**Background**

Small diagnostic and food-testing laboratories run ELISA tests by hand: pipetting, washing, shaking, incubating and reading. They need an automated ELISA liquid handling workstation that does all of this on a normal bench. It will be sold from a laboratory catalogue, installed by two people and kept running by lab staff. We expect to build 200 a year.

**Goals**

- Process two 96-well plates in one run, with room for a third plate for dilutions.
- Hold at least 170 samples and 12 reagent bottles, loaded from the front.
- Transfer 10 to 300 µl, and wash the wells.
- Shake at 900 rpm, and incubate at 37 °C with both plates within 1 °C of each other.
- Read at 405, 450, 490, 550 and 630 nm.
- Let staff change the parts that touch liquid without realigning the machine.

**Constraints**

- Size without the laptop and its support: 720 mm wide, 700 mm deep and 580 mm high when closed; 1,050 mm high when open. With the laptop: 1,100 mm wide.
- Mass: 35 kg at most, laptop included.
- Labware: ANSI/SLAS plates (127.76 × 85.48 mm); 13 × 75 mm tubes, and others up to 16 mm across and 90 mm tall; bottles of 22, 26, 30 and 35 mm. Samples and reagents weigh up to 4 kg.
- A 10-inch laptop of up to 1.5 kg sits at the side, connected by USB. Its support must bear a hand leaning on the outer edge with 80 N.
- Mains: 100 to 230 V through an IEC C14 inlet, 120 W at most.
- Room at 15 to 30 °C. Spilled buffer or serum must not reach mains parts.
- Opening the machine must stop its motion, and a raised cover must stay where it is left. IEC 61010-1 applies.
- Works cost: €6,500 at most.

## Design

**What the bench and the labware ask**

Four racks with 64 tubes or 16 bottles each cover the sample and reagent counts: three for tubes (192) and one for bottles. Two rinse cups leave 14 bottle places. The deck for these racks is 391 mm wide, and a frame for three plates is 386 × 137 mm.

The loads are small except at the laptop. There, 80 N acts 394 mm from the side wall. With 15 N of laptop at 251 mm, the wall sees 80 × 0.394 + 15 × 0.251 = 35 N m.

**Plates above tubes**

| Question | Chosen | Rejected, and why |
|---|---|---|
| Where the racks go | In a drawer under the plates | Side by side: 391 + 386 = 777 mm, over 720. One behind the other: 628 + 137 = 765 mm, over 700 |
| Cover | Front hood, folding 165° onto the roof | One lid hinged at the rear: 513 + 570 = 1,083 mm when open, over 1,050 |
| Washing | The pipetting probe, with two needles | A separate eight-channel washer: faster, but a second head and its fluidics to pay for |
| Reading | A fork that straddles the plate | A gripper and a closed reader: more axes |
| Chassis | Aluminium sheet, about 9 kg | 2 mm steel for 3 mm aluminium: 9 × 7.85/2.7 × 2/3 = 17 kg, which takes the machine to about 40 kg |

Stacking has a price. The plate carrier must move aside before the probe can reach a tube, and the probe needs a long stroke of 152 mm.

**A bridge held at both ends**

The gantry beam is a 6 × 78 mm aluminium plate. A 12 mm profile rail behind the left wall guides it. An acetal fork on a 6 mm rod carries the weight at the right. Without the fork, 0.01 mm of tilt across the 12 mm rail would become 0.01 × 400/12 = 0.33 mm at the needle.

The fork does not hold the beam fore and aft. With 5 N at 350 mm, the plate alone bends 5 × 350³/(3 × 69,000 × 1,404) = 0.74 mm. The head's steel rail stiffens it, but the head must still settle before the probe dips. A 5 mm probe sleeve in an 11.2 mm tube bore has 3.1 mm of room all round.

**Force at each axis**

Needs use allowed masses and drag. Belt figures take 90% of the motor's holding torque; it falls with speed.

| Axis, travel | Needed | Available |
|---|---|---|
| Gantry, 314 mm | 3 kg × 5 m/s² + 10 = 25 N | 0.9 × 0.45/0.00637 = 64 N |
| Head, 354 mm | 1 kg × 5 + 5 = 10 N | 0.9 × 0.26/0.00957 = 24 N |
| Carrier, 252 mm | 2.5 kg × 2 + 10 = 15 N | 64 N |
| Reader, 276 mm | 1.5 kg × 2 + 5 = 8 N | 0.9 × 0.26/0.00637 = 37 N |
| Probe, 152 mm | 10 N | 2π × 0.06/0.010 = 38 N before screw losses |
| Shaker, 900 rpm | 0.1 N m allowed | 0.9 × 0.26 = 0.23 N m |
| Syringe, 30 mm | 30 N | 2π × 0.06/0.002 = 188 N before screw losses |

Open-loop steppers with home switches save encoders. The shaker and probe motors turn at 900 rpm, so their torque there must be read from the makers' curves.

**Two needles for every liquid**

A 4.61 mm syringe bore and 30 mm stroke give 500 µl. One full motor step is 0.01 mm, or 0.17 µl. A metering pump supplies wash buffer at 25 µl a stroke and ten strokes a second, so 300 µl takes 1.2 s. That flow loses only about 0.05 bar in the 0.8 mm needle bore, against the pump's 1 bar; the long tube's loss comes on top, once its bore is set. The rear needle draws waste.

At the lower stop the needles clear a seated tube's round bottom by 0.3 and 0.8 mm as drawn; the tolerances of deck, rack and tube are still to be summed. Needles, sleeve and holder form one spare; on the bench a gauge sets the needles to the holder's shoulder and key. Once its tubes and leads are off, one set screw releases it; it drops 12.5 mm and leaves forward through a slot. The key stands in that slot: on a plain round stem, a quarter turn would move each needle by 1.2 × √2 = 1.7 mm.

**Shaking without walking**

Three cranks with a 1 mm throw keep the plate frame parallel, and rubber bushes absorb their small errors. Frame and filled plates come to about 0.54 kg. At 900 rpm they pull 0.54 × 0.001 × 94² = 4.8 N. A steel counterweight and three holes in the flywheel oppose this with about 540 g mm. Spring plungers push each plate against one wall of its nest, so the wells return to the same place fore and aft.

**Reading row by row**

The fork moves across the plates while the carrier brings each row to it. This gives two reading directions for one extra axis. Its opening is 33 mm, with 4.6 mm above a plate and 1.4 mm below the lowest screw head that crosses it. Five LED channels at the 9 mm well pitch cover 405 to 630 nm.

**Warm air, wet side, dry side**

A blower drives air past an 80 W heater in a duct, whose 38 outlets are spread behind both plates. Pumps and valves sit behind the left shell; the main board and supply sit outside the right wall. A drip tray roofs the mains inlet.

Four leads and two tubes follow the gantry in a cable chain. Two leads and both tubes continue to the head in a smaller one. The reader has its own chain, below plate level.

An open hood or drawer disables six motor drivers through logic gates. The same gates block the probe's step pulses and leave its current on, because a probe that was free to rise would still move under an open hood. One caught in a tube stays there until the machine is shut. A solenoid bolt holds the drawer during a run.

**The laptop's lever**

Three 16 mm posts carry the shelf. The upper one stands 64 mm above the others and pulls 35/0.064 = 550 N. The wall is slotted just above it, so a 6 mm backer spreads the load down to the wall's foot. The 12 mm acrylic shelf sees about 27 N m in its upright leg: 27,000/(196 × 12²/6) = 5.7 MPa on average, and more around the off-centre upper knob.

**Processes for 200 a year**

| Pieces | Material | Process |
|---|---|---|
| Walls, panels, deck, ducts | Aluminium 5052-H32 | Laser cutting, folding, powder coating |
| Beam, bridge, head plate | Aluminium 6061-T6 | Laser cutting from plate, jig drilling |
| Saddles, reader arm and head, plate frame | Aluminium 6061-T6 | Milling |
| Cranks, flywheel, counterweight | Stainless steel 303 | Turning |
| Sliders, probe holder | Acetal | Milling; turning and milling |
| Rack posts, bottle adapters | Acetal | Turning |
| Side shells, hood | ABS; flame-retardant over the supply | Vacuum forming, trimming |
| Racks, shelf | Acrylic | Laser cutting, drilling; hot bending for the shelf |
| Loom guide | PA12 | Powder sintering |

Folded sheet needs flanges, clinch nuts and bend radii of one thickness. Vacuum forming needs 3° of draft and generous rounds. A €50,000 injection mould for one shell, spread over 1,000 machines, would add €50 to each.

Rails, belts, motors, pumps, valves, drawer slides, optics and the power supply are bought.

**Building and servicing**

Base, walls and lower bulkhead come first, then drawer slides and wall axes. Reader, carrier and gantry follow, then heater, electronics and fluidics. Deck, racks, roof, hood and shells close the machine. The left shell comes off with three thumb screws, and so does the waste trough for washing.

**Check against the brief**

| Target | Verdict |
|---|---|
| Two plates and a dilution plate | Met: three nests |
| 170 samples, 12 bottles | Met: 192 and 14; with the adapters supplied, seven places take 35 mm bottles, five 26 mm, one 22 mm and one 30 mm |
| Labware sizes | Met: plate nests 128.3 × 86 mm, tube holes 16.2 mm, adapters for the smaller bottles; a 90 mm tube ends at 99 + 90 = 189 mm, under the counterweight at 200 mm |
| 4 kg of samples and reagents | To be tested with the drawer fully out |
| 10 to 300 µl, washing | Range met by the 500 µl syringe; accuracy and wash residue to be tested |
| 900 rpm | To be tested |
| 37 °C, plates within 1 °C | To be tested at the heater's full 80 W; likely missed in a cold room with it held to 80/2 = 40 W while a motor, pump or valve is on. In a 15 °C room roughly 1 m² of thinly lined wall at 3 W/m²K loses 1 × 3 × 22 = 66 W, so 40 W would not hold 37 °C: thicker lining or another share of the 120 W must come first |
| Five wavelengths | Met by the filters, and each reaches every well of both plates; accuracy to be tested |
| Change of wetted parts | Trough met; the probe seats on a shoulder and its key sets its angle, but how closely a new one's tips return is to be tested; tubing needs the left shell off |
| Size without laptop | Met with the laptop's shelf taken off: 650 × 628 × 516 mm; about 920 mm high when open |
| Width with laptop | Met: 970 mm |
| 35 kg | Met: 31.2 kg with a laptop of 1.2 kg, 31.5 kg with one of 1.5 kg |
| Laptop, 80 N hand | To be tested at the upper knob |
| 100 to 230 V, C14 | Met by the inlet and a 100 to 265 V supply; for the 10% dip in IEC 61010-1, to 90 V, one rated that low must be chosen |
| 120 W | To be tested: heater, blower, light, lock, pumps and valves reach about 105 W before motors and losses, so the controller must halve the heater's power (a rule that isn't in the model yet) whenever a motor, pump or valve is on: 105 − 40 = 65 W, which leaves 55 W for motors and losses |
| 15 to 30 °C room, spills, IEC 61010-1 | To be tested |
| Motion stops when opened | Met at hood and drawer for the drive of all seven motors: six lose their current and the probe's loses its step pulses, 6 + 1 = 7. How far the six coast is to be tested. Missed at the left shell, which comes off by hand over moving belts: it needs a switch too, or screws that take a tool |
| Hood stays put | To be tested: dry cork may grip with only 0.3, and single disc springs of 500 N would then hold 2.5 N m against about 2.6. Nested in pairs they press with 1,000 N: 2 × 1,000 N × 8.4 mm × 0.3 = 5.0 N m. The studs, and the cork at 1,000/422 = 2.4 MPa, are to be checked for that load. The hood is stiffer to lift: at a grip of 0.5 it takes (8.4 + 2.6)/0.4 = 28 N |
| €6,500 | Not costed: a parts list must be priced before release; served by folded sheet, formed shells, open-loop motors and the shared probe |

Four weak spots stay open. Washing one well at a time is slow; the buyer must say how long it may take. The heater warms the whole chamber, samples included, so warm-up is long; whether the samples bear it is also for the buyer. The hood has no lock and the machine no stop button; the risk assessment must decide on both, on the lock from how far the axes coast. The beam's free end needs settling time, which is to be measured.

design.py (build123d, millimetres) builds the pieces and their assembly, and ends with product, the parts list, where each made piece names the folder of its shop programs. Part 1 of 5:

FILE: design.py
"""Two-plate ELISA workstation: pipetting gantry, shaking plate carrier, reader, sample drawer and hood."""

import math
from collections import defaultdict
from contextlib import contextmanager
from functools import cache

from build123d import *


RIGHT, REAR, UP = Vector(1, 0, 0), Vector(0, 1, 0), Vector(0, 0, 1)
LEFT, FRONT, DOWN = -RIGHT, -REAR, -UP

# Threads and sheet
pitch = {2: 0.4, 2.5: 0.45, 3: 0.5, 4: 0.7, 5: 0.8, 6: 1.0}
clear = {2: 2.4, 2.5: 2.9, 3: 3.4, 4: 4.5, 5: 5.5, 6: 6.6}
clinch_hole = {3: 4.2, 4: 5.4}
tight, slip = 0.02, 0.05  # a press fit in metal, and a sliding fit
heavy, light, thin = 3, 2, 1.5  # sheet gauges; each bends at a radius of one thickness
dowel_d, dowel_in = 3, 6  # ISO 2338: pressed so deep into one piece while that is loose, a sliding fit in the other

# Chassis
bay = 227  # half the width of the black centre part
foot_h, floor_z, top_z = 12, 15, 513
left_x, right_x, front_y = -197, 210, -223  # inner faces of the walls, and their front
apron_y, apron_z = -258, 68
ledge_z, ledge_slope, ledge_run = 384, 5.5, (13, 455)
rear_top_y, rear_lean, knee_z = 232, 9.5, 178
rear_y, tuck_z = 250, 105
rear_path = [(rear_y, foot_h), (rear_y, tuck_z), (rear_top_y + (top_z - knee_z) * math.tan(math.radians(rear_lean)), knee_z), (rear_top_y, top_z)]
flange_w, flange_hole = 24, 15
wall_screw_y = (-190, 20, 220)
rear_screw_run, rear_screw_z = (110, 190), 75
foot_spots = [(x, y) for x in (-208, 208) for y in (-205, 195)]
apron_spots = [(x, -240) for x in (-180, 0, 180)]
ledge_screw_run, top_screw_run, top_screw_h = (50, 230, 372), (75, 430), 13
gantry_slot, carrier_slot = ((-196, 153), (320, 369)), ((-141, 215), (203, 221))
shaft_slot, shaft_slot_nose = ((-136, 215), (193, 245)), ((-200, -100), (213, 245))
lower_port, mains_port, upper_port, port_d = (218, 42), (218, 78), (208, 372), 28  # cable ways
bulkhead_y, bulkhead_screw_y = 157, 171
upper_bulkhead_z, upper_bulkhead_screws = (262, 410), (340, 390)
baffle_x, baffle_w = (-116, 185), 83  # its top flange keeps the warm air from going straight back to the blower
lower_bulkhead_z, lower_bulkhead_screws = (60, 192), (90, 158)
cover_x, cover_y, cover_z, cover_screws = 229, (-214, 233), (162, 180, 247), [(y, 168) for y in (-40, 90, 215)]  # closes the shaft slot
foam_t, lining_t, seal_t, seal_z, hood_gap = 3, 5, 7, 100, 5  # the shut hood squeezes the seals by 2
flange_screws = [(-217, 352), (222, 352)]  # their heads show through the left and the right seal
drip_x, drip_y, drip_z, drip_lip = 60, (162, 247), 99, 7.5  # roof over the mains inlet and the earth studs
drip_screws, drain_spot, drain_d = [(200, 112), (230, 112)], (30, 205), 8

# Side shells, thermoformed
shell_x, shell_wall, shell_draft, shell_round, crown_z = 229, 3, 3, 7, 110
shell_front = [(-262, 7), (-256, 182), (-223, 386)]
shell_top = [(37, 444), (242, 455)]
right_shell = dict(rear=[(290, 150), (254, 95), (250, 7)], depth=62, crown=2500)
left_shell = dict(rear=[(288, 170), (70, 135), (10, 7)], depth=119, crown=2800, notch=12)
right_seats = [(-180, 349, 60), (187, 411, 50), (-197, 95, 65), (212, 104, 65)]  # y, z, standoff
left_seats = [(-205, 305, 60), (120, 415, 50), (-195, 95, 65)]
emblem_spot, emblem_d, emblem_h = (40, 290), 220, 3
window_x, window_z, window_w, window_h, window_r = 270, 143, 13, 60, 3.5
bezel_w, bezel_z, bezel_t = 27, (80, 180), 1
shell_seal_y, shell_seal_w = (-205, 236), 5  # foam on the shells' top rims, squeezed by a third

# Hood, drawn shut and swung open about its pivots
pivot_y, pivot_z, hood_open = -116, 499, 165
hood_y, hood_half, hood_bottom = front_y - hood_gap, 228, 105
hood_depth, hood_bow, hood_crown, hood_draft, hood_wall = 110, 480, 1500, 3, 3
bumper_h, bumper_x = 3, 190
swing = math.radians(hood_open)
hood_top = pivot_z + (top_z + bumper_h - pivot_z - (pivot_y - hood_y) * math.sin(swing)) / math.cos(swing)  # open, its rim lies on the bumpers
hood_mid = (hood_top + hood_bottom) / 2
bumper_y = pivot_y + (hood_y - pivot_y) * math.cos(swing) + (hood_top - pivot_z) * math.sin(swing)
arm_t, arm_r, arm_heel, arm_tip = 4, 12, (-280, 508), (-322, 422)
arm_screws = [(14, 492), (34, 484), (40, 456)]  # distance from the rim, height
hood_magnet = (-212, -9)  # on the bottom wall, parallel to the reed and 21 from it
rear_knob = (448, 56)  # along and above the left ledge
knob_block_y, knob_block_z, knob_block_t = (206, 230), (458, 510), 12
disc_d, disc_t, disc_h = 12.5, 0.7, 0.83

# Laptop shelf
shelf_x, shelf_y, shelf_z, shelf_t, shelf_gap = (297, 617), (-163, 33), (106, 232), 12, 6
shelf_spots, post_d = [(-150, 196), (-80, 132)], 16
shelf_posts = shelf_spots + [(shelf_spots[0][0], shelf_spots[1][1])]
backer_outline = [(-211, 208), (-211, 182), (-168, 166), (-168, 118), (-140, 28), (-90, 28), (-64, 120), (-64, 188), (-138, 188), (-138, 208)]
backer_t, backer_screws = 6, [(-200, 196), (-115, 40), (-115, 85)]
laptop_spot, laptop_turn, laptop_lean = (464, -48), -6, 13
laptop_w, laptop_d, laptop_h, lid_h, laptop_hinges = 254, 183, 22, 172, (-95, 95)

# Profile rails: width, height, hole pitch, thread, counterbore depth; block width, length, top, hole pattern
guides = {7: (7, 4.8, 15, 2, 2.3, 17, 22.5, 8, (8, 12)), 9: (9, 6.5, 20, 3, 3.5, 20, 28.9, 10, (10, 15)), 12: (12, 8, 25, 3, 4.5, 27, 45.4, 13, (20, 20))}
block_thread = {7: 2.5, 9: 3, 12: 3.5}  # depth

# Belt axes (gantry, carrier, reader), each on a plate: x along the rail, z out of the plate
motor_square, motor_pilot, shaft_d, shaft_flat, shaft_l = 31, 22, 5, 2, 24  # NEMA 17
motor_thread, motor_shift, holding = 4.5, 1, {"Long": 450, "Short": 260}  # depth; either way, to tension a belt; N mm
motor_cap_holes = [(0, -9.5), (0, 9.5)]
belt_w, belt_t, small_r, large_r = 6, 1.4, 6.1, 9.3  # GT2, on 20 and 30 teeth
pitch_line = 0.27
pulley_l, hub_l, teeth_mid = 16, 7, 11.5
belt_drop, belt_out, motor_out, idler_w = 31, 21, 28, 9
saddle_l, saddle_t, saddle_y, clamp_l, clamp_span = 44, 16, (-14, 25), 12, 10
saddle_screws, saddle_dowels, gantry_saddle_screws, lip_t = (-8, 8), (-18, 18), (0, 19), 1.5
mount_l, mount_w, mount_web, mount_channel, mount_shift = 40, 42, 3, 23, 1.5  # the motor's mount slides either way, to tension the belt
buffer_d, buffer_h, sensor_drop, sensor_span, sensor_t = 8, 6, 19, 15, 7

# Gantry and head
beam_y, rail_z, gantry_range = 67, 322, (-232, 82)
beam_x, beam_z, beam_t = (-194, 208), (-12, 66), 6
x_rail = (-193, 207)
head_x, head_range = -45, (-119, 235)
x_belt_z, x_belt_out, x_motor_x, x_idler_x = 25, 18.5, -225, 195
motor_plate_t, motor_plate_top, tongue_x, tongue_z = 12, 52, -160, (21, 46)
tongue_screws, tongue_dowels = [(-186, 30), (-166, 30)], [(-188, 41), (-164, 41)]
x_block, x_home = -6, (-183, 15)
x_buffers = [(head_x + x_block + reach + side * (guides[9][6] + buffer_d) / 2, 8.6 * side) for reach, side in zip(head_range, (-1, 1))]
rod_x, rod_z, rod_d, rod_y = 204, 303, 6, (-202, 182)
rod_seat = 8
slider_screws = (183, 193)
head_out, head_t, head_screws, head_dowels = 27, 4, [(-13, -18), (-13, 0)], [(5, -19), (-25, 1)]
x_clamp = -24

# Cable chains. Each is fixed under the middle of its moving end's travel, and has half that travel and one bend free. lugs: its screws, from its last fixed joint
chain_link, chain_lug, chain_end_l = 12, 1.5, 18
chain_z, chain_end_x = 18.5, -40  # the head's: its lower run on the beam, and its moving end on the head
head_chain = dict(w=9.6, h=10, wall=(1, 1.5), r=48, off=0, run=93, lugs=((-83, 9), (-10, 16.5), (-10, 30.5)), free=(head_range[1] - head_range[0]) / 2, ear=((-4, -15), (6, -15)))  # its bend stays 7 off the right wall
head_chain_fixed = head_x + sum(head_range) / 2 + chain_end_x
chain_rests = [(x, chain_z - (head_chain["h"] + dowel_d) / 2) for x in (15, 55, 95, 135)]
chain_bracket_x, chain_bracket_screws = (-49, 10), [(-6, 131), (5, 131)]
loom_chain = dict(w=14, h=14, wall=(1.5, 1.5), r=28, off=1.5, run=36, lugs=((-26, 11), (-10, 11)), free=(gantry_range[1] - gantry_range[0]) / 2, ear=((-6, -27), (-6, -34)))  # the gantry's and the reader's
loom_chain_fixed, loom_z = beam_y + sum(gantry_range) / 2, rail_z + motor_plate_top + loom_chain["h"] / 2 - 2 * loom_chain["r"]
loom_way, loom_guide_screws = [(-246, 52), (-214, 41.5), (tongue_x, 41.5)], [(-197, 28), (-176, 28)]  # from the chain's end through the wall's slot, over the head's belt
loom_room, loom_wall, loom_back, loom_slit = (10.3, 6.2), 1.2, 2, 2
loom_shelf_y, loom_shelf_w, loom_shelf_screws = (-40, 160), 20, [(-20, 305), (140, 305)]

# Screw slides (probe lift, syringe): origin on the plate, under the motor mount; -y out of the plate
lift_z, probe_range, syringe_range = 118, (-144, 8), (-15, 15)
lift_out, screw_x, screw_d, nut_d, slide_h, mount_h, mount_d = 18, -22, 5, 9, 24, 8, 46
small_square, small_motor, small_l = 23, 28, 32  # NEMA 11
stay_spot, stay_d, lift_screws, lift_home = (-25, -40), 5, (-26.5, -17.5), (-13.5, -14)
holder_d, sleeve_d, needle_d, needle_l, needle_gap, tip_z = 6, 5, 1.3, 198, 2.4, 243.5  # on the lower stop the tips stand 0.3 and 0.8 off a sample tube's round bottom
needle_rise, needle_turns = (0.5, 0), (-45, -5)  # the sample needle and the waste needle: the tip's height, and the way the top is bent
needle_bore, needle_r, needle_bend, needle_leg, union_l, union_grip = 0.8, 8, 30, 15, 12, 7
holder_stem, needle_slot, holder_screw_z = 12, 3, -8  # with the lift run down past the camera, one set screw frees the whole probe: its stem drops out, and the needles leave by the slot
syringe_bore, nut_dimple = 4.61, 0.8  # 500 ul in the 30 stroke
camera_spot, camera_d, camera_z, camera_block_h = (-6, -59), 24, -55, 32
head_board, head_board_spot, head_board_holes = (34, 44), (13, 158), [(-12, -17), (12, 17)]

# Plate carrier and shaker: origin under the shaker base, between the plates' long sides
carrier_y, carrier_z, carrier_range, carrier_saddle = -38, 213, (-9, 243), -20
shaker_t, throw, tray_z, tray_h, nest_z = 6, 1, 8, 9, 2
tray_x, tray_y = (-190, 196), (-89, 48)
crank_spots, shaker_motor, shaker_home = [(-178, -68), (84, -68), (-178, 36)], (-238, -68), (-164.5, -68)
plate_l, plate_w, plate_h, well_pitch = 127.76, 85.48, 14.4, 9  # ANSI/SLAS microplate
nest_l, nest_w, nest_r, nest_relief = 128.3, 86, 3.2, 2.3  # the corners are relieved for the standard's least radius, 1.6
nest_lead, nest_slope, low_rim_x, low_rim_z = 1.2, 30, 101, 6.5
plate_shift, plunger_z, ball_out = (nest_w - plate_w) / 2, 1.5, 0.5  # each plate is pushed to its nest's front wall, by the standard's lowest flange
frame_pockets, frame_pocket_y, frame_skin = [(-165, -45), (-26, 72)], (-85, -47), 2
nests = [(-103, 0, 0), (32, 0, 0), (149, -21.15, 90)]
bearing_d, bearing_w, bearing_flange, seat_d, journal_d = 13, 4, 1, 12.99, 4.99  # 695: the load turns with the cranks, so the outer rings are the pressed ones
bush_d, frame_lip, crank_spacer_t = 16, 1.5, 0.5  # rubber bushes take up the errors between the three cranks
flywheel_d, flywheel_t, flywheel_holes = 34, 12, (-46, 0, 46)
weight_d, weight_t, weight_offset = 30, 11, 6.6  # with the flywheel's holes it balances the frame and three plates
trough_x, trough_y, trough_w, trough_h, trough_wall = (-145, 45), -72, 24, 11.5, 5
ear_l, ear_t, rear_ear = 12, 4.5, (-42, -55)  # the thumb screws stand under these, no lower than the trough
basin_x, basin_w, basin_r = (trough_x[0] + ear_l + trough_wall, trough_x[1] - ear_l - trough_wall), trough_w - 2 * trough_wall, 5
trough_drain, drain_bore = (basin_x[0] + 6, -7), 1.6
sump_z = trough_drain[1] - drain_bore / 2
basin_floor = [(basin_x[0], sump_z), (basin_x[0] + 12, sump_z), (basin_x[1] - basin_r, -3)]  # it falls by 2 degrees, to the bottom of the drain's bore
gasket_w, gasket_t, gasket_seat, washer_t, washer_seat = 2.5, 2, 1.4, 1, 0.8  # the rim's foam and the elbow's rubber, free and squeezed
prime_spot, prime_d = (-35.5, trough_y), 10  # the probe reaches the trough through these holes
guide_x, guide_z, guide_d, guide_y = 219, 226, 8, (-202, 221)
guide_screws = [(205, carrier_saddle - 6), (205, carrier_saddle + 6)]

# Reader
reader_x, reader_range, bridge_y, bridge_z, bridge_t = -171.3, (0, 276), 243, (107.5, 178), 6
bridge_screws, reader_rail_z = (141, 171), 161
reader_y = 171.5
front_row = reader_y - carrier_y + 3.5 * well_pitch + plate_shift  # the carrier's place at which the light beams meet the front row of wells
fork_w, fork_nose, fork_back, fork_back_t = 46, -11.5, 85.5, 8
lid_port = (0, 26)
arm_z, reader_head_z = (186, 209), (242, 282)
channels = [k * well_pitch for k in range(-2, 3)]  # 405, 450, 490, 550 and 630 nm
stop_d, lens_d, lens_t, lens_r, lens_depth = 2, 5, 2, 5.17, 6  # the beam is under 3 across in the well, and 3.4 at the head
collector_d, collector_t, collector_r, collector_depth, light_bore = 8, 3, 6.2, 3.5, 6.8  # it images the liquid's surface on the diode, so a meniscus of R 5 reads under 0.005 OD
optic_board, optic_board_y, optic_holes = (42, 34), 9, [(-15, 12), (15, 12)]
fork_screws, end_plate_screws = (-14, 14), [(-13.5, 254), (13.5, 254)]
reader_chain_end = (32, bulkhead_y + light - reader_y, 170)  # its chain runs below the plates, on the lower bulkhead's back
reader_chain_fixed = (reader_x + sum(reader_range) / 2 + reader_chain_end[0], bulkhead_y + light, reader_chain_end[2] - 2 * loom_chain["r"])
hanger_y, hanger_w, hanger_screws = (10, 55), 21, [(39.5, 198), (49.5, 198)]

# Drawer: sizes hold for it shut
drawer_out, drawer_travel, deck_z, deck_x, deck_y = 260, 280, 95, (-188, 203), (-260, 147)
lip_h, lip_return, lip_studs = 25, 22, [(x, -15) for x in (-160, -40, 55, 175)]
runner_x, runner_y, runner_z, runner_h, runner_w = (-118, 131), (-240, 140), 69.3, 12.7, 35
runner_screw_y, deck_screw_y, bearer_screw_y = (-105, 10, 120), (-228, 130), (-190, 120)
rack_spots, reagent_spot = [(-78, -127), (109, -127), (-78, 35)], (109, 35)
rack_half, tube_pitch, tube_hole = (92, 77), (21, 18.5), 16.2  # for tubes of 12 to 16
rack_posts, rack_post_d, rack_post_h = [(-52.5, -78), (52.5, 78), (86.5, -64.75), (-86.5, 64.75)], 8, 30
rack_plates, rack_screw_sunk = (4, 5, 3), 1.8
tube_spots = [((i - 3.5) * tube_pitch[0], (j - 3.5) * tube_pitch[1]) for j in range(8) for i in range(8)]
sample_pins, reagent_pins, pin_d, pin_l = [(85, -30), (-63, 71.5)], [(85, 18), (-85, -30)], 4, 9  # a rack fits one way round, on its own kind of place
feeler_r, feeler_turn, feeler_lean = 12, 221, (21, 6.7)  # leaning as its pocket does, and pushed aside by a 13 tube
feeler_d, feeler_wire, feeler_l, feeler_seat, feeler_play = 3.8, 0.3, 33.5, 3.5, 0.2  # the coil's pocket and its magnet both leave this room for epoxy
magnet_d, magnet_l, hall_r, rack_board_drop = 3, 4, 8, 4  # among its 63 neighbours a pushed magnet gives its Hall switch over 5.5 mT, a free one under 0.6
bottle_spots, bottle_hole = [((i - 1.5) * 40 + (10 if j % 2 else -10), (j - 1.5) * 36.5) for j in range(4) for i in range(4)], 35.4
adapter_bores = {"narrow": 22.5, "bottle": 26.5, "wide": 30.5}
rack_board, rack_board_holes = (176, 152), [(x, y) for x in (-83, 83) for y in (-41.5, 32.5)]

# Incubator, lighting and electrics
blower_spot, blower_d, blower_t, blower_screws = (-155, 455), 76, 30, [(-31, 29), (-29, -31)]
duct_x, duct_z, duct_depth = (-166, 153), (304, upper_bulkhead_z[1]), 33
duct_screws, duct_outlets, outlet_d = [(x, z) for x in (-178, 165) for z in (314, 400)], [(-130 + 12 * k, z) for k in range(19) for z in (315, 327)], 8
heater_spot, heater_span, heater_port, small_port_d = (-139.5, 382), 31, (-139.5, 342), 9.5
air_sensor_spot, air_sensor_port = (-35, 15), (-35, 345)  # it hangs from the duct's floor, behind the bulkhead, in the air on its way to the plates
light_board, light_spot, led_pitch, light_holes = (250, 14), (149, 66), 70, [(-70, 0), (70, 0)]
main_board, main_board_spot = (210, 130), (35, 316)
main_board_holes = [(x, y) for x in (-100, 0, 100) for y in (-60, 60)]
motors = ("gantry", "head", "probe", "carrier", "shaker", "syringe", "reader")
switches = ("gantry", "head", "carrier", "shaker", "syringe", "reader", "drawer")
loads = ("drawer lock", "blower", "light", "wash pump", "waste pump", "syringe valve", "valve 1", "valve 2")
main_sockets = {
    **{f"{name} motor": (-84 + 28 * k, 49) for k, name in enumerate(motors)},
    **{f"{name} switch": (-86 + 13 * k, -50) for k, name in enumerate(switches)},
    **{name: (11 * k - 7, -34) for k, name in enumerate(loads)},
    "hood": (12, -50), "air": (23, -50), "heater": (88, -34), "supply": (85, -50), "scanner": (37, -50), "data": (52, -50), "camera": (67, -50),
    "head": (-86, -36), "lamp": (-65, -36), "detector": (-44, -36), "racks": (-23, -36),
}
head_sockets = {"main": (-4, 16), "camera": (-7, 8), "switch": (-8, -6), "needles": (9, -16)}
light_socket, lamp_socket, detector_socket, rack_sockets = (120.5, 0), (17, 1), (0, 13), [(-55, 72), (8, 72)]
supply_spot, supply_screws = (82, 90), [(-39, 0), (39, 0)]
inlet_spot, usb_spots = (150, 62), [(95, 48), (95, 72)]
earth_spot, wall_earth, rear_earth = (150, 180), (190, 130), (176, 30)
tie_d, tie_reach = 10, 6  # a cable tie's loop, and how far it stands from its screw
pan_tie, deck_tie, arm_tie, fork_tie, bulkhead_tie, panel_tie, beam_tie, head_tie = (5, 54), (-40, 129), (60, 197.5), 240, (54, 82), (54, 292), (-140, 44), (18, 146)  # the screws
scanner_y, scanner_x, scanner_screws, scanner_bracket_screws = -246, 252, [(-236, 143), (-220, 143)], [(-188, 128), (-188, 153)]
hood_switch_spot, drawer_home = (-214, 110), (90, 93.5)
lock_spot, lock_screws, lock_h = (-176, 58), [(0, 8), (0, 23)], 30  # under the deck's rear corner, beside the bulkhead's stiff flange
bolt_d, bolt_out, bolt_stroke, bolt_play = 6, 18, 6, 0.5  # the probe has 3.1 of room in a tube

# Fluidics behind the left shell
panel_gap, bay_gap = 70, 30
panel_x, bay_x = left_x - 2 * heavy - panel_gap, left_x - heavy - bay_gap
panel_outline = [(-225, 30), (0, 30), (55, 152), (180, 174), (180, 430), (20, 427), (-215, 368), (-225, 300)]
panel_spots, panel_ports = [(-200, 45), (-20, 45), (-207, 345), (155, 394)], [(-18, 125), (-75, loom_z)]
syringe_spot, syringe_valve_z = (-120, 200), -132
pump_spots, valve_spots = [(-140, 85), (-70, 85)], [(-40, 250), (15, 250)]
bay_outline, bay_spots = [(15, foot_h), (rear_y, foot_h), (rear_y, tuck_z), (281, 166), (75, 130)], [(60, 48), (232, 48), (205, 120)]
port_bracket_x, port_bracket_y, port_bracket_z = -348, (128, 170), (38, 94)  # stands out in the left shell's notch
bottle_ports = [(-295, 52), (-315, 66), (-335, 80)]  # waste, and two wash buffers
bay_ports, port_bracket_screws = [(145, z) for _, z in bottle_ports], [(port_bracket_y[0] - 11, z) for z in (48, 84)]


# ---- Features that many pieces share

def on_x(x, spots):
    return [Vector(x, y, z) for y, z in spots]


def on_y(y, spots):
    return [Vector(x, y, z) for x, z in spots]


def on_z(z, spots):
    return [Vector(x, y, z) for x, y in spots]


def pattern(w, h, middle=(0, 0)):
    """The corners of a rectangular hole pattern; two holes if it has no width or no height."""
    return sorted({(middle[0] + i * w / 2, middle[1] + j * h / 2) for i in (-1, 1) for j in (-1, 1)})


def shifted(spots, by):
    return [(x + by[0], y + by[1]) for x, y in spots]


def block(x, y, z, mode=Mode.ADD):
    with Locations((sum(x) / 2, sum(y) / 2, sum(z) / 2)):
        Box(abs(x[1] - x[0]), abs(y[1] - y[0]), abs(z[1] - z[0]), mode=mode)


def pins(spots, way, d, length, mode=Mode.ADD):
    with Locations(*[Plane(spot, z_dir=way) for spot in spots]):
        Cylinder(d / 2, length, align=(Align.CENTER, Align.CENTER, Align.MIN), mode=mode)


def holes(spots, way, d, depth):
    pins(spots, way, d, depth, Mode.SUBTRACT)


def tapped(spots, way, thread, depth):
    """Blind threads, with the core hole drilled three pitches deeper."""
    holes(spots, way, thread, depth)
    holes(spots, way, thread - pitch[thread], depth + 3 * pitch[thread])


def dowel_seats(spots, way, depth=dowel_in + 1.5):
    holes(spots, way, dowel_d - tight, depth)


def dowel_holes(spots, way, depth):
    holes(spots, way, dowel_d + tight, depth)


def lead_in(spots, way, d, size=0.3):
    with Locations(*[Plane(spot, z_dir=way) for spot in spots]):
        Cone(d / 2 + size, d / 2, size, align=(Align.CENTER, Align.CENTER, Align.MIN), mode=Mode.SUBTRACT)


def circles(spots, d, mode=Mode.SUBTRACT):
    with Locations(*spots):
        Circle(d / 2, mode=mode)


def pane(x, y, r=0, mode=Mode.ADD):
    with Locations((sum(x) / 2, sum(y) / 2)):
        if r:
            RectangleRounded(x[1] - x[0], y[1] - y[0], r, mode=mode)
        else:
            Rectangle(x[1] - x[0], y[1] - y[0], mode=mode)


def about(middle, size):
    return middle - size / 2, middle + size / 2


def beside(path, distance):
    """The path moved to its left."""
    points = [Vector(p) for p in path]
    sides = [UP.cross(b - a).normalized() for a, b in zip(points, points[1:])]
    mitres = [sides[0], *((a + b) / (1 + a.dot(b)) for a, b in zip(sides, sides[1:])), sides[-1]]
    return [((p + m * distance).X, (p + m * distance).Y) for p, m in zip(points, mitres)]


def strip(plane, path, t):
    """The section of a folded sheet, whose metal lies left of the path."""
    other = beside(path, t)
    with BuildSketch(plane) as section:
        Polygon(*path, *other[::-1], align=None)
        for k in range(1, len(path) - 1):
            turns_left = (Vector(path[k]) - Vector(path[k - 1])).cross(Vector(path[k + 1]) - Vector(path[k])).Z > 0
            for corner, radius in ((path[k], 2 * t if turns_left else t), (other[k], t if turns_left else 2 * t)):
                fillet(section.vertices().sort_by_distance(corner)[0], radius)
    return section.sketch


def flange(start, end, out, rise, t, width):
    """A square flange on the edge start to end of a sheet's far face; its outside lies 2 t beyond that edge."""
    run = Vector(end) - Vector(start)
    section = strip(Plane(start, x_dir=out, z_dir=out.cross(rise)), [(-1, 0), (2 * t, 0), (2 * t, width)], t)
    extrude(section, amount=run.length, dir=run.normalized())


def sleeve(outside, bore, length, edge=0.3):
    with BuildPart() as ring:
        Cylinder(outside / 2, length, align=(Align.CENTER, Align.CENTER, Align.MIN))
        if edge:
            chamfer(ring.edges().filter_by(GeomType.CIRCLE), edge)
        if bore:
            holes([(0, 0, 0)], UP, bore, length)
    return ring.part


def turned(profile):
    """A round piece from its half section: radius, height."""
    with BuildPart() as piece:
        with BuildSketch(Plane.XZ):
            Polygon(*profile, align=None)
        revolve(axis=Axis.Z)
    return piece.part


# ---- Datums

ledge = Pos(0, front_y, ledge_z) * Rot(ledge_slope, 0, 0)  # y runs up the walls' top edge
rear_slope = Pos(0, rear_top_y, top_z) * Rot(rear_lean, 0, 0)  # -z runs down the rear panel
hood_swing = Pos(0, pivot_y, pivot_z) * Rot(-hood_open, 0, 0) * Pos(0, -pivot_y, -pivot_z)
reader_chain_datum = Pos(reader_chain_fixed) * Rot(0, 0, 90) * Pos(-panel_x - heavy, -loom_chain_fixed, -loom_z)  # takes the gantry's chain and shelf to the reader's place
syringe_datum = Location(Plane((panel_x, *syringe_spot), x_dir=REAR, z_dir=DOWN))


def at(datum, spots):
    return [(datum * Pos(spot)).position for spot in spots]


def aimed(datum, way):
    return (datum * Pos(way)).position - datum.position


def belt_axis(origin, along, out, travel, motor, idler, home_end):
    """The saddle's lug covers the home switch over the last 9 of the travel, at its end 0 or 1."""
    reach = guides[12][6] / 2
    ends = (travel[0] - reach, travel[1] + reach)
    length = 2 * math.floor((ends[1] - ends[0]) / 2 - 1)
    return dict(datum=Location(Plane(origin, x_dir=along, z_dir=out)), middle=sum(ends) / 2, length=length, motor=motor, idler=idler, span=abs(motor - idler),
                buffers=[(ends[0] - buffer_d / 2, -10), (ends[1] + buffer_d / 2, -10)], home=(travel[home_end] + (-3 if home_end else 3), -sensor_drop))


axes = {
    "Gantry": belt_axis((left_x - heavy, beam_y + saddle_l / 2, 298), FRONT, LEFT, (-gantry_range[1], -gantry_range[0]), -134, 276, 0),
    "Carrier": belt_axis((left_x - heavy, carrier_y + carrier_saddle, carrier_z - saddle_y[1]), FRONT, LEFT, (-carrier_range[1], -carrier_range[0]), 92, -280, 1),
    "Reader": belt_axis((reader_x, bridge_y, reader_rail_z), RIGHT, FRONT, reader_range, 340.5, -15.5, 0),
}
axes["Reader"]["buffers"].pop(0)  # at this end a pad on the wall stops it


def motor_seat(spot, d=motor_pilot + 2 * motor_shift):
    """In a sketch: holes that let a motor shift."""
    circles([spot], d)
    circles(pattern(motor_square, motor_square, spot), 3 + 2 * motor_shift)


def rail_holes(size, length):
    step = guides[size][2]
    count = int((length - 8) // step) + 1
    return [(k - (count - 1) / 2) * step for k in range(count)]


def rail_screws(size, length, middle, block_at, every=2):
    """Every so many of the holes that the block leaves open, and the last."""
    spots = [middle + x for x in rail_holes(size, length) if abs(middle + x - block_at) > guides[size][6] / 2 + 3.5]
    return sorted({*spots[::every], spots[-1]})


def axis_holes(name, t):
    """The holes that a belt axis needs in its plate; the motor mount's are slots."""
    axis = axes[name]
    datum = axis["datum"]
    into = aimed(datum, DOWN)
    threads = [(x, 0) for x in rail_screws(12, axis["length"], axis["middle"], 0)] + axis["buffers"] + pattern(sensor_span, 0, axis["home"])
    holes(at(datum, on_z(0, threads)), into, 3, t)
    holes(at(datum, [(axis["idler"], -belt_drop, 0)]), into, clear[5], t)
    with BuildSketch(Plane(datum)) as slot:
        with Locations(*pattern(0, motor_square, (axis["motor"], -belt_drop))):
            SlotCenterToCenter(2 * mount_shift, clear[4])
    extrude(slot.sketch, amount=t, dir=into, mode=Mode.SUBTRACT)


def lift_rail(travel):
    return travel[1] - travel[0] + slide_h


def lift_rail_screws(travel):
    return [(0, z) for z in rail_screws(7, lift_rail(travel), -lift_rail(travel) / 2, -travel[1] - slide_h / 2, 2 if lift_rail(travel) > 100 else 1)]


def lift_holes(datum, travel, t):
    """The holes that a screw slide needs in its plate."""
    into, length = aimed(datum, REAR), lift_rail(travel)
    holes(at(datum, on_y(0, lift_rail_screws(travel))), into, 2, t)
    holes(at(datum, on_y(0, pattern(0, sensor_span, lift_home))), into, 3, t)
    holes(at(datum, on_y(0, [(x, z) for x in lift_screws for z in (mount_h / 2, -length - mount_h / 2)])), into, clear[3], t)


# ---- Chassis

def rear_screws(x):
    """Where the rear panel's screws meet its outside, and the way in."""
    return [(at(rear_slope, [(x, 0, -run) for run in rear_screw_run]), aimed(rear_slope, FRONT)), ([Vector(x, rear_y, rear_screw_z)], FRONT)]


def bearer_screws():
    return [(x + side * 49.5, y) for x in runner_x for side in (-1, 1) for y in bearer_screw_y]


def wall_screws():
    return [(x, y) for x in (left_x + flange_hole - heavy, right_x - flange_hole + heavy) for y in wall_screw_y]


def block_screws(ends, z):
    return [(y, z + side * 9) for y in (ends[0] - 5, ends[1] + 5) for side in (-1, 1)]


@cache
def make_base_pan():
    with BuildPart() as pan:
        with BuildSketch():
            pane((-bay + 2 * heavy, bay - 2 * heavy), (apron_y + 2 * light, rear_y - light), 2)
            circles(wall_screws() + bearer_screws(), clinch_hole[4])
            circles(apron_spots, clear[4])
            circles(foot_spots + [earth_spot], 4)
            circles([pan_tie], clinch_hole[3])
            circles([drain_spot], drain_d)
        extrude(amount=heavy)
        for side in (LEFT, RIGHT):
            edge = side * (bay - 2 * heavy)
            flange(edge + REAR * (front_y + 8), edge + REAR * (rear_y - 10), side, UP, heavy, 22)
    return pan.part


def side_wall(x, out, slots):
    """What both walls share: the outline, a front flange turned outward, and floor and rear flanges turned inward."""
    skin, slope = x + out.X * heavy, math.tan(math.radians(ledge_slope))
    nose, sole = front_y + 2 * heavy, floor_z + 2 * heavy
    back = beside(rear_path, light + 2 * heavy)
    corner = Axis((0, front_y, ledge_z), (0, 1, slope)).intersect(Plane((0, *back[3]), z_dir=aimed(rear_slope, REAR)))
    with BuildPart() as wall:
        with BuildSketch(Plane.YZ.offset(x)):
            Polygon((nose, sole), (back[0][0], sole), back[1], back[2], (corner.Y, corner.Z), (nose, ledge_z + 2 * heavy * slope), align=None)
            for y, z in slots:
                pane(y, z, 6, Mode.SUBTRACT)
        extrude(amount=heavy, dir=out)
        flange((x, nose, sole + 3), (x, nose, ledge_z - 1), FRONT, out, heavy, bay - abs(x))
        flange((skin, nose + 6, sole), (skin, back[0][0] - 4, sole), DOWN, -out, heavy, flange_w)
        flange((skin, back[0][0], rear_screw_z - 22), (skin, back[0][0], rear_screw_z + 22), REAR, -out, heavy, flange_w)
        flange(*at(rear_slope, [(skin, -light - 2 * heavy, -run) for run in (rear_screw_run[0] - 12, rear_screw_run[1] + 12)]), aimed(rear_slope, REAR), -out, heavy, flange_w)
        holes([(skin - out.X * flange_hole, y, floor_z) for y in wall_screw_y], UP, clear[4], heavy)
        for spots, way in rear_screws(skin - out.X * flange_hole):
            holes(spots, way, clinch_hole[4], light + heavy)
        holes(at(ledge, [(x, run, -10) for run in ledge_screw_run]), out, 3, heavy)
        holes(on_x(x, [(bulkhead_screw_y, z) for z in upper_bulkhead_screws + lower_bulkhead_screws] + [(bridge_y + bridge_t / 2, z) for z in bridge_screws]), out, clear[3], heavy)
    return wall.part


@cache
def make_left_wall():
    with BuildPart() as wall:
        add(side_wall(left_x, LEFT, [gantry_slot, carrier_slot]))
        axis_holes("Gantry", heavy)
        axis_holes("Carrier", heavy)
        holes(on_x(left_x, panel_spots + bay_spots), LEFT, 4, heavy)
        holes(on_x(left_x, [upper_port]), LEFT, port_d, heavy)
        holes(on_y(front_y, pattern(0, sensor_span, hood_switch_spot) + flange_screws[:1]), REAR, 3, heavy)
    return wall.part


@cache
def make_right_wall():
    with BuildPart() as wall:
        add(side_wall(right_x, RIGHT, [shaft_slot, shaft_slot_nose]))
        holes(on_x(right_x, block_screws(rod_y, rod_z) + block_screws(guide_y, guide_z) + shifted(supply_screws, supply_spot)), RIGHT, clear[3], heavy)
        holes(on_x(right_x, [seat[:2] for seat in right_seats] + [wall_earth]), RIGHT, 4, heavy)
        holes(on_x(right_x, shelf_posts), RIGHT, clear[6], heavy)
        holes(on_x(right_x, backer_screws), RIGHT, clear[4], heavy)
        holes(on_y(front_y, flange_screws[1:]), REAR, 3, heavy)
        holes(on_x(right_x, shifted(main_board_holes, main_board_spot)), RIGHT, clinch_hole[3], heavy)
        holes(on_x(right_x, scanner_bracket_screws + cover_screws + drip_screws), RIGHT, 3, heavy)
        holes(on_x(right_x, [lower_port, mains_port, upper_port]), RIGHT, port_d, heavy)
    return wall.part


@cache
def make_shaft_cover():
    """Keeps warm air in the chamber, and fingers and splashes off the electrics."""
    skin, (hem, low, high) = right_x + heavy, cover_z
    with BuildPart() as cover:
        section = strip(Plane.XZ.offset(-cover_y[0]), [(skin + 0.5, high), (cover_x, high), (cover_x, low), (skin, low), (skin, hem)], light)
        extrude(section, amount=cover_y[1] - cover_y[0], dir=REAR)
        block((skin, skin + backer_t + 0.5), (cover_y[0], max(y for y, _ in backer_outline) + 6), (hem, low), Mode.SUBTRACT)
        holes(on_x(skin, cover_screws), RIGHT, clear[3], light)
        holes(on_x(cover_x, shelf_posts[:1]), RIGHT, post_d + 1, light)
    return cover.part


@cache
def make_drip_tray():
    """Under the dilution plate's rear place; it sheds to the left, toward the pan's drain."""
    edge, (front, back) = right_x - 2 * thin, (drip_y[0] + 2 * thin, drip_y[1] - 2 * thin)
    with BuildPart() as tray:
        with BuildSketch(Plane.XY.offset(drip_z)):
            pane((drip_x, edge), (front, back))
        extrude(amount=thin)
        for y, out in ((front, FRONT), (back, REAR)):
            flange((drip_x, y, drip_z), (edge - 2, y, drip_z), out, UP, thin, drip_lip)
        flange((edge, drip_screws[0][0] - 14, drip_z), (edge, drip_screws[1][0] + 8, drip_z), RIGHT, UP, thin, 19)
        holes(on_x(right_x, drip_screws), LEFT, clear[3], thin)
    return tray.part


@cache
def make_front_panel():
    with BuildPart() as panel:
        extrude(strip(Plane.YZ, [(front_y - 1, apron_z), (apron_y, apron_z), (apron_y, floor_z), (front_y - 5, floor_z)], light), amount=bay, both=True)
        holes(on_z(floor_z, apron_spots), UP, clinch_hole[4], light)
    return panel.part


def socket_screws():
    return pattern(38, 0, inlet_spot) + [spot for usb in usb_spots for spot in pattern(26, 0, usb)]


@cache
def make_rear_panel():
    with BuildPart() as panel:
        extrude(strip(Plane.YZ, rear_path, light), amount=bay, both=True)
        for x in (left_x - heavy + flange_hole, right_x + heavy - flange_hole):
            for spots, way in rear_screws(x):
                holes(spots, way, clear[4], light)
        with BuildSketch(Plane.XZ.offset(-rear_y)):
            pane(about(inlet_spot[0], 28), about(inlet_spot[1], 48), 1)
            circles(socket_screws(), clinch_hole[3], Mode.ADD)
            circles([rear_earth], 4, Mode.ADD)
            for x, z in usb_spots:
                pane(about(x, 14), about(z, 13), 1)
        extrude(amount=light, mode=Mode.SUBTRACT)
        with BuildSketch(Plane(rear_slope * Location(Plane.XZ))):  # vents of the electrics' bay, which draws air under the right shell's rim
            with Locations(((right_x + heavy + bay) / 2, -200)), GridLocations(0, 34, 1, 6):
                SlotOverall(28, 6, rotation=90)
        extrude(amount=light, mode=Mode.SUBTRACT)
    return panel.part


def wall_ledge(x, out, height):
    """Z section on a wall's top edge: it carries the top housing, and keeps light out."""
    skin, rim = abs(x) + heavy, bay - light
    with BuildPart() as piece:
        path = [(skin, -16), (skin, 0), (rim - thin, 0), (rim - thin, height)]
        section = strip(Plane((0, ledge_run[0], 0), x_dir=out, z_dir=out.cross(UP)), path[::-1], thin)
        extrude(section, amount=ledge_run[1] - ledge_run[0], dir=REAR)
        holes([(out.X * skin, run, -10) for run in ledge_screw_run], out, clear[3], thin)
        holes([(out.X * rim, run, top_screw_h) for run in top_screw_run], -out, clinch_hole[3], thin)
    return piece.part


@cache
def make_light_ledge():
    with BuildPart() as piece:
        add(wall_ledge(left_x, LEFT, 76))
        holes(on_x(light - bay, shifted(light_holes, light_spot)), RIGHT, clinch_hole[3], thin)
        holes(on_x(light - bay, [rear_knob]), RIGHT, clinch_hole[4], thin)
    return piece.part


@cache
def make_right_ledge():
    with BuildPart() as piece:
        add(wall_ledge(right_x, RIGHT, 22))
        seat = (ledge.inverse() * Pos(right_x + heavy, *right_seats[1][:2])).position
        block((seat.X, seat.X + thin), about(seat.Y, 14), (-16, -7), Mode.SUBTRACT)  # clears a shell standoff
    return piece.part


@cache
def make_top_housing():
    with BuildPart() as top:
        extrude(strip(Plane.XZ, [(bay, ledge_z), (bay, top_z), (-bay, top_z), (-bay, ledge_z)], light), amount=rear_path[2][0], both=True)
        split(bisect_by=Plane((0, front_y, 0), z_dir=REAR))
        split(bisect_by=Plane(ledge))
        back = at(rear_slope, [(0, -light - 0.5, 0)])[0]
        split(bisect_by=Plane(back, z_dir=aimed(rear_slope, FRONT)))
        block((-bay, bay), (back.Y - 0.5, rear_y), (top_z - 3 * light, top_z), Mode.SUBTRACT)
        for side in (LEFT, RIGHT):
            with Locations(*[Plane(spot, z_dir=side) for spot in at(ledge, [(side.X * bay, run, top_screw_h) for run in top_screw_run])]):
                CounterSinkHole(clear[3] / 2, 3.4, light, 90)
            holes([(side.X * bay, pivot_y, pivot_z)], -side, 6, light)
        holes(at(ledge, on_x(-bay, [rear_knob])), RIGHT, clear[4], light)
    return top.part


def bulkhead(z, screws):
    edges = (left_x + 2 * light, right_x - 2 * light)
    with BuildPart() as plate:
        with BuildSketch(Plane.XZ):
            pane(edges, z, 2)
        extrude(amount=light, dir=REAR)
        for x, out in zip(edges, (LEFT, RIGHT)):
            flange((x, 0, screws[0] - 12), (x, 0, screws[1] + 12), out, REAR, light, 22)
            holes(on_x(x + out.X * light, [(bulkhead_screw_y - bulkhead_y, h) for h in screws]), out, clinch_hole[3], light)
    return plate.part


@cache
def make_upper_bulkhead():
    with BuildPart() as plate:
        add(bulkhead(upper_bulkhead_z, upper_bulkhead_screws))
        flange((baffle_x[0], 0, upper_bulkhead_z[1]), (baffle_x[1], 0, upper_bulkhead_z[1]), UP, REAR, light, baffle_w)
        holes(on_y(0, duct_screws), REAR, clear[3], light)
        block((rod_x - rod_d, right_x), (0, light), (upper_bulkhead_z[0], rod_z + rod_d), Mode.SUBTRACT)  # passes the gantry rod
    return plate.part


def reader_chain_screws():
    return [(spot.X, spot.Z) for spot in at(reader_chain_datum, on_x(panel_x + heavy, loom_shelf_screws + loom_chain_screws()))]


@cache
def make_lower_bulkhead():
    with BuildPart() as plate:
        add(bulkhead(lower_bulkhead_z, lower_bulkhead_screws))
        holes(on_y(0, pattern(sensor_span, 0, drawer_home) + reader_chain_screws() + [bulkhead_tie]), REAR, clinch_hole[3], light)
        holes(on_y(0, shifted(lock_screws, lock_spot)), REAR, clear[3], light)
    return plate.part


@cache
def make_air_duct():
    """A closed box behind the bulkhead: the heated air leaves it rearward through two rows of holes, and comes forward over both plates alike."""
    (a, b), (low, high) = duct_x, duct_z
    with BuildPart() as duct:
        extrude(strip(Plane.XY.offset(low), [(a - 19, 0), (a, 0), (a, duct_depth - light), (b, duct_depth - light), (b, 0), (b + 19, 0)], light), amount=high - low, dir=UP)
        flange((a + 3, duct_depth, low), (b - 3, duct_depth, low), DOWN, FRONT, light, duct_depth - 0.5)
        with BuildSketch(Plane.XZ.offset(light - duct_depth)):  # the blower stands on this
            pane((a + 3, b - 3), (high - 1, high + 1.5))
            pane((a + 3, baffle_x[0] - 2), (high, high + 10))
            pane((blower_spot[0] - 39, baffle_x[0] - 2), (high + 5, blower_spot[1] + 38), 3)
            circles(shifted(blower_screws, blower_spot), clinch_hole[4])
        extrude(amount=light, dir=REAR)
        holes(on_y(0, duct_screws), REAR, clinch_hole[3], light)
        holes(on_z(low - light, [air_sensor_spot]), DOWN, clinch_hole[4], light)
        holes(on_y(duct_depth, pattern(heater_span, 0, heater_spot)), FRONT, clear[3], light)
        holes(on_y(duct_depth, duct_outlets), FRONT, outlet_d, light)
        holes(on_y(duct_depth, [heater_port, air_sensor_port]), FRONT, small_port_d, light)
    return duct.part


def foam_pad(w, h, t, spots=(), d=14):
    with BuildPart() as pad:
        with BuildSketch():
            pane(w, h, 1)
            if spots:
                circles(spots, d)
        extrude(amount=t)
    return pad.part


@cache
def make_bulkhead_foam():
    return foam_pad((-168, 160), (upper_bulkhead_z[0] + 1, rail_z + beam_z[0] - 2), foam_t)


@cache
def make_wall_foam():
    return foam_pad((-212, 40), (deck_z + 9, 188), foam_t, shelf_posts[1:])


@cache
def make_top_foam():  # its front edge closes the gap to the hood
    return foam_pad(about(0, 2 * bay - 12), (hood_y + 0.5, rear_top_y - 12), lining_t)


@cache
def make_rear_foam():
    return foam_pad((left_x + flange_w, right_x - flange_w), (-325, -15), lining_t)


@cache
def make_cheek_foam():  # closes the gap between hood and top housing
    return foam_pad((hood_y + 0.5, front_y + 5), (ledge_z + 2, top_z - 8), foam_t)


@cache
def make_left_seal():
    return foam_pad((-bay, left_x - 2 * heavy), (seal_z, ledge_z - 2), seal_t, flange_screws[:1], 6)


@cache
def make_right_seal():
    return foam_pad((right_x + 2 * heavy, bay), (seal_z, ledge_z - 2), seal_t, flange_screws[1:], 6)


# ---- Shells, hood and shelf

def shell_body(rear, depth, crown, notch=0, inset=0, skirt=0):
    """A shell's solid form, with its rim on x = 0; inset by the wall it is the room inside."""
    with BuildPart() as form:
        with BuildSketch(Plane.YZ.offset(-skirt)) as outline:
            with BuildLine():
                lower = Polyline(shell_top[1], *rear, *shell_front[:2])
                TangentArc(shell_front[1], shell_front[2], tangent=lower % 1)
                ThreePointArc(shell_front[2], *shell_top)
            make_face()
            if notch:
                fillet(outline.vertices().sort_by_distance(rear[1])[0], notch)
            if inset:
                offset(amount=skirt * math.tan(math.radians(shell_draft)) - inset, kind=Kind.INTERSECTION)
        extrude(amount=depth + skirt + 5, dir=RIGHT, taper=shell_draft)
        with Locations((depth - crown, 0, crown_z)):
            Cylinder(crown - inset, 800, rotation=(90, 0, 0), mode=Mode.INTERSECT)
        edges, smooth = [edge for edge in form.edges() if edge.bounding_box().max.X > 1], [shell_front[1], *rear[1:2] * bool(notch)]
        fillet([edge for edge in edges if edge.bounding_box().min.X > 1 or all(math.dist((edge.center().Y, edge.center().Z), spot) > 20 for spot in smooth)], shell_round - inset)
    return form.part


def dimples(form, seats, plate, d, inset):
    """Screw seats sunk into a shell, each over a standoff on a plate that lies so far outside its rim."""
    for y, z, standoff in seats:
        with Locations(Plane((plate + standoff + shell_wall - inset, y, z), z_dir=RIGHT)):
            Cone(d / 2 + 0.8 * inset, d / 2 + 0.8 * inset + 6, 24, align=(Align.CENTER, Align.CENTER, Align.MIN), mode=Mode.SUBTRACT)
        if not inset:
            fillet([edge for edge in form.edges(Select.NEW) if edge.length > d], shell_wall)


def right_shell_form(inset=0, skirt=0):
    with BuildPart() as form:
        add(shell_body(**right_shell, inset=inset, skirt=skirt))
        dimples(form, right_seats, right_x + heavy - shell_x, 10, inset)
    return form.part


def left_shell_form(inset=0, skirt=0):
    depth, crown = left_shell["depth"], left_shell["crown"]
    with BuildPart() as emblem:
        with Locations(Plane((depth - 25, *emblem_spot), z_dir=RIGHT)):
            Cone(emblem_d / 2 + 15 - 1.4 * inset, emblem_d / 2 - 15 - 1.4 * inset, 30, align=(Align.CENTER, Align.CENTER, Align.MIN))
        with Locations((depth - crown, 0, crown_z)):
            Cylinder(crown + emblem_h - inset, 800, rotation=(90, 0, 0), mode=Mode.INTERSECT)
    with BuildPart() as form:
        add(shell_body(**left_shell, inset=inset, skirt=skirt))
        add(emblem.part)
        dimples(form, left_seats, -panel_x - shell_x, 17, inset)
    return mirror(form.part, Plane.YZ)


def shell_face():
    """The flat lower front of the right shell, at the scanner's window; x runs outward and z out of the face."""
    (y0, z0), (y1, z1) = shell_front[:2]
    rise = Vector(0, y1 - y0, z1 - z0).normalized()
    across = RIGHT + rise.cross(RIGHT) * math.tan(math.radians(shell_draft))
    middle = Vector(0, y0, z0) + rise * (window_z - z0) + across * (window_x - shell_x)
    return Plane(middle, x_dir=across, z_dir=across.cross(rise))


@cache
def make_right_shell():
    with BuildPart() as shell:
        add(right_shell_form())
        add(right_shell_form(shell_wall), mode=Mode.SUBTRACT)
        holes(on_x(0, [seat[:2] for seat in right_seats]), RIGHT, clear[5], right_shell["depth"])
        holes(on_x(0, shelf_posts), RIGHT, post_d + 2, right_shell["depth"])
        with BuildSketch(shell_face().offset(1)):
            RectangleRounded(window_w, window_h, window_r)
        extrude(amount=-shell_wall - 2, mode=Mode.SUBTRACT)
    return shell.part


@cache
def make_left_shell():
    with BuildPart() as shell:
        add(left_shell_form())
        add(left_shell_form(shell_wall), mode=Mode.SUBTRACT)
        holes(on_x(0, [seat[:2] for seat in left_seats]), LEFT, clear[5], left_shell["depth"])
    return shell.part


@cache
def make_shell_seal():
    """Closes the slot between a shell and the top housing, so that what runs off the top stays outside."""
    with BuildPart() as seal:
        with BuildSketch():
            with BuildLine():
                for drop in (0, shell_seal_w):
                    ThreePointArc(*shifted([shell_front[2], *shell_top], (0, -drop)))
                for end in (shell_front[2], shell_top[1]):
                    Line(end, (end[0], end[1] - shell_seal_w))
            make_face()
            pane(shell_seal_y, (0, top_z), mode=Mode.INTERSECT)
        extrude(amount=foam_t, dir=UP)
    return seal.part


@cache
def make_scanner_bezel():
    with BuildPart() as bezel:
        with BuildSketch():
            pane(about(-1, bezel_w), (bezel_z[0] - window_z, bezel_z[1] - window_z), 2)
            RectangleRounded(window_w, window_h, 1, mode=Mode.SUBTRACT)
        extrude(amount=bezel_t)
    return bezel.part


@cache
def make_scanner_window():
    with BuildPart() as window:
        with BuildSketch():
            RectangleRounded(window_w - 0.4, window_h - 0.4, window_r)
        extrude(amount=light)
    return window.part

def hood_form(inset=0, skirt=0):
    """The hood's solid form, with its rim on y = 0."""
    spine = Axis((0, hood_crown - hood_depth, 0), UP)
    with BuildPart() as form:
        block(about(0, 2 * hood_half + 10), (-hood_depth - 5, skirt), about(0, hood_top - hood_bottom + 10))
        for out, half in ((LEFT, hood_half), (RIGHT, hood_half), (UP, hood_top - hood_mid), (DOWN, hood_top - hood_mid)):
            split(bisect_by=Plane(out * half, z_dir=REAR * math.tan(math.radians(hood_draft)) - out).offset(inset))
        start = REAR.rotate(Axis.Z, -20)
        with BuildSketch(Plane(spine.position, x_dir=start, z_dir=start.cross(UP))):
            with BuildLine():
                bow = CenterArc((hood_bow - hood_crown, 0), hood_bow - inset, 135, 90)
                Line(bow @ 0, bow @ 1)
            make_face()
        revolve(axis=spine, revolution_arc=40, mode=Mode.INTERSECT)
        fillet([edge for edge in form.edges() if edge.bounding_box().min.Y < -1], shell_round - inset)
    return form.part


def hood_cheek(side):
    """The outside of a cheek of the hood: -y runs from the rim along it."""
    return Pos(side.X * hood_half, 0, 0) * Rot(0, 0, -side.X * hood_draft)


@cache
def make_hood():
    with BuildPart() as hood:
        add(hood_form())
        add(hood_form(hood_wall), mode=Mode.SUBTRACT)
        for side in (LEFT, RIGHT):
            holes(at(hood_cheek(side), [(side.X, -run, z - hood_mid) for run, z in arm_screws]), aimed(hood_cheek(side), -side), clear[4], hood_wall + 2)
    return hood.part


@cache
def make_right_arm():
    cheek = hood_cheek(RIGHT)
    far = at(cheek, [(0, -120, 0)])[0]
    with BuildPart() as arm:
        extrude(strip(Plane.XY, [(0, pivot_y - hood_y + 20), (0, 0), (far.X - hood_half, far.Y)], arm_t), amount=top_z + 10, dir=UP)
        with BuildSketch(Plane.YZ) as outline:
            circles([(pivot_y - hood_y, pivot_z)], 2 * arm_r, Mode.ADD)
            circles(shifted([arm_heel, arm_tip], (-hood_y, 0)), 6, Mode.ADD)
            make_hull(outline.edges())
        extrude(amount=20, both=True, mode=Mode.INTERSECT)
        holes([(0, pivot_y - hood_y, pivot_z)], RIGHT, 6.2, arm_t)
        holes([spot - RIGHT * hood_half for spot in at(cheek, [(-1, -run, z) for run, z in arm_screws])], aimed(cheek, RIGHT), 4, arm_t + 2)
    return arm.part


@cache
def make_left_arm():
    return mirror(make_right_arm(), Plane.YZ)


@cache
def make_friction_washer():
    return sleeve(2 * arm_r, 6.2, hood_half - bay, 0)


@cache
def make_knob_block():
    with BuildPart() as piece:
        with BuildSketch():
            pane(knob_block_y, knob_block_z, 2)
            circles([(spot.Y, spot.Z) for spot in at(ledge, on_x(0, [rear_knob]))], clear[4])
        extrude(amount=knob_block_t)
    return piece.part


@cache
def make_laptop_shelf():
    with BuildPart() as shelf:
        section = strip(Plane.XZ, [(shelf_x[1] - shelf_x[0], shelf_z[1]), (0, shelf_z[1]), (0, shelf_z[0])], shelf_t)
        extrude(section.moved(Pos(0, shelf_y[0], 0)), amount=shelf_y[1] - shelf_y[0], dir=REAR)
        fillet(shelf.edges().filter_by(Axis.Z).group_by(Axis.X)[-1], 10)
        fillet(shelf.edges().filter_by(Axis.X).group_by(Axis.Z)[0], 8)
        holes(on_x(0, shelf_spots), RIGHT, clear[6], shelf_t)
    return shelf.part


@cache
def make_shelf_spacer():
    with BuildPart() as spacer:
        with BuildSketch():
            pane((shelf_y[0] - 8, shelf_y[1] - 60), (shelf_spots[1][1] - 14, shelf_spots[0][1] + 14), 6)
            circles(shelf_spots, clear[6])
        extrude(amount=shelf_gap)
        with Locations((*shelf_posts[2], shelf_gap)):
            CounterSinkHole(clear[6] / 2, 6.8, shelf_gap, 90)
    return spacer.part


@cache
def make_shelf_post():
    length = shelf_x[0] - shelf_gap - right_x - heavy - backer_t
    with BuildPart() as post:
        add(sleeve(post_d, 0, length, 0.5))
        tapped([(0, 0, 0)], UP, 6, 15)
        tapped([(0, 0, length)], DOWN, 6, 15)
    return post.part


@cache
def make_shelf_backer():
    """Spreads the posts' moment from the slotted part of the right wall down to its foot."""
    with BuildPart() as backer:
        with BuildSketch() as outline:
            Polygon(*backer_outline, align=None)
            fillet(outline.vertices(), 5)
            circles(shelf_posts, clear[6])
            circles(backer_screws, 4)
        extrude(amount=backer_t)
    return backer.part


# ---- Belt axes

clamp_z = small_r - belt_drop


def saddle():
    """Sits on a rail's block, with its lip against the block's side; its lug grips the belt."""
    with BuildPart() as piece:
        with BuildSketch(Plane.XY.offset(-lip_t)) as outline:
            pane(about(0, saddle_l), saddle_y, 1.5)
            pane(about(0, clamp_l), (clamp_z + belt_t, 0))
            fillet([v for v in outline.vertices() if abs(v.Y - saddle_y[0]) < 0.1 and abs(v.X) < clamp_l], 4.5)
        extrude(amount=saddle_t + lip_t)
        block(about(0, saddle_l), (clamp_z, guides[12][5] / 2), (-lip_t, 0), Mode.SUBTRACT)
        holes(on_z(0, pattern(*guides[12][8])), UP, clear[3], saddle_t)
        holes(on_z(saddle_t, pattern(*guides[12][8])), DOWN, 6, 9)
        tapped(on_y(clamp_z + belt_t, pattern(0, clamp_span, (0, saddle_t / 2))), REAR, 3, 6)
    return piece.part


@cache
def make_slide_saddle():
    """The carrier slides in over it, so its dowels follow afterwards: they are pushed in by hand, with retaining compound."""
    with BuildPart() as piece:
        add(saddle())
        tapped([(x, saddle_y[1], saddle_t / 2) for x in saddle_screws], FRONT, 4, 8.5)
        dowel_holes([(x, saddle_y[1], saddle_t / 2) for x in saddle_dowels], FRONT, dowel_in + 0.5)
    return piece.part


@cache
def make_gantry_saddle():
    with BuildPart() as piece:
        add(saddle())
        tapped([(saddle_l / 2, y, saddle_t / 2) for y in gantry_saddle_screws], LEFT, 4, 9.5)
        dowel_seats([(saddle_l / 2, sum(gantry_saddle_screws) / 2, saddle_t / 2)], LEFT)
    return piece.part


@cache
def make_belt_clamp():
    with BuildPart() as clamp:
        with BuildSketch():
            RectangleRounded(clamp_l, saddle_t + 1, 1.5)
            circles(pattern(0, clamp_span), clear[3])
        extrude(amount=light)
    return clamp.part


@cache
def make_motor_mount():
    """Stands on the axis' plate; the belt runs through its channel, and its web takes the motor's pilot."""
    corners = pattern(motor_square, motor_square)
    with BuildPart() as mount:
        with BuildSketch():
            RectangleRounded(mount_l, mount_w, 2)
            circles([(0, 0)], motor_pilot + 0.1)
            circles(corners, clear[3])
        extrude(amount=motor_out)
        block(about(0, mount_l), about(0, mount_channel), (0, motor_out - mount_web), Mode.SUBTRACT)
        holes(on_z(0, corners), UP, 6, motor_out - 6)
        tapped(on_z(0, pattern(0, motor_square)), UP, 4, 9)
    return mount.part


def idler_seat(length, bore):
    return turned([(bore / 2, 0), (5.2, 0), (5.5, 0.3), (5.5, length - 2), (3.8, length), (bore / 2, length)])


@cache
def make_idler_post():
    return idler_seat(belt_out - idler_w / 2, 5)


@cache
def make_idler_spacer():
    return idler_seat(x_belt_out - idler_w / 2, 5.2)


# ---- Gantry and head: x and z as the product's, -y out of the beam's face

def gantry_plate_screws():
    return [(left_x - heavy - belt_out, axes["Gantry"]["datum"].position.Z - rail_z + z) for z in gantry_saddle_screws]


def gantry_plate_dowel():
    """The beam swings about this until its far end lies on the rod."""
    (x, low), (_, high) = gantry_plate_screws()
    return x, (low + high) / 2


def loom_ear_screws():
    return [(panel_x + heavy - y, x) for x, y in loom_chain["ear"]]


@cache
def make_motor_plate():
    (x, low), left, wall = gantry_plate_screws()[0], x_motor_x - 23, left_x - heavy - 2
    with BuildPart() as plate:
        with BuildSketch(Plane.XZ) as outline:
            Polygon((left, motor_plate_top), (left, 4), (x - 11, -12), (x - 11, low - 7), (x + 7, low - 7), (x + 7, -9), (wall, 3), (wall, tongue_z[0]),
                    (tongue_x, tongue_z[0]), (tongue_x, tongue_z[1]), (wall - 2, tongue_z[1]), (wall - 8, motor_plate_top), align=None)
            fillet(outline.vertices(), 2)
            motor_seat((x_motor_x, x_belt_z), 26)  # passes the pulley
            circles(tongue_screws + gantry_plate_screws(), clear[4])
        extrude(amount=motor_plate_t)
        dowel_holes(on_y(0, tongue_dowels + [gantry_plate_dowel()]), FRONT, motor_plate_t)
        tapped(on_z(motor_plate_top, loom_ear_screws()), DOWN, 3, 5.5)
        tapped(on_y(-motor_plate_t, loom_guide_screws), REAR, 3, 7)
    return plate.part


@cache
def make_loom_guide():
    """Keeps the head's leads and tubes off the belt and off the slot's edge; they are pressed in through the slit in its front."""
    (deep, high), motor_screw = loom_room, [pattern(motor_square, motor_square, (x_motor_x, x_belt_z))[-1]]
    front = loom_back + deep + loom_wall
    with BuildPart() as guide:
        for start, end, h, mode in ((0, front, high + 2 * loom_wall, Mode.ADD), (loom_back, loom_back + deep, high, Mode.SUBTRACT), (loom_back, front, loom_slit, Mode.SUBTRACT)):
            with BuildSketch(Plane.XZ.offset(start)):
                Polygon(*beside(loom_way, -h / 2), *beside(loom_way, h / 2)[::-1], align=None)
            extrude(amount=end - start, mode=mode)
        with BuildSketch(Plane.XZ):
            for x, z in loom_guide_screws:
                pane(about(x, 9), (z - 4.5, loom_way[-1][1]), 2)
            circles(loom_guide_screws, clear[3])
        extrude(amount=loom_back)
        holes(on_y(0, motor_screw), FRONT, 9.5, 2.6)
        holes(on_y(0, motor_screw), FRONT, 4, front)  # passes the key that tensions the belt
    return guide.part


def x_rail_screws():
    return rail_screws(9, x_rail[1] - x_rail[0], sum(x_rail) / 2, head_x + x_block, 3)


def chain_screws():
    return shifted(head_chain["lugs"], (head_chain_fixed, chain_z))
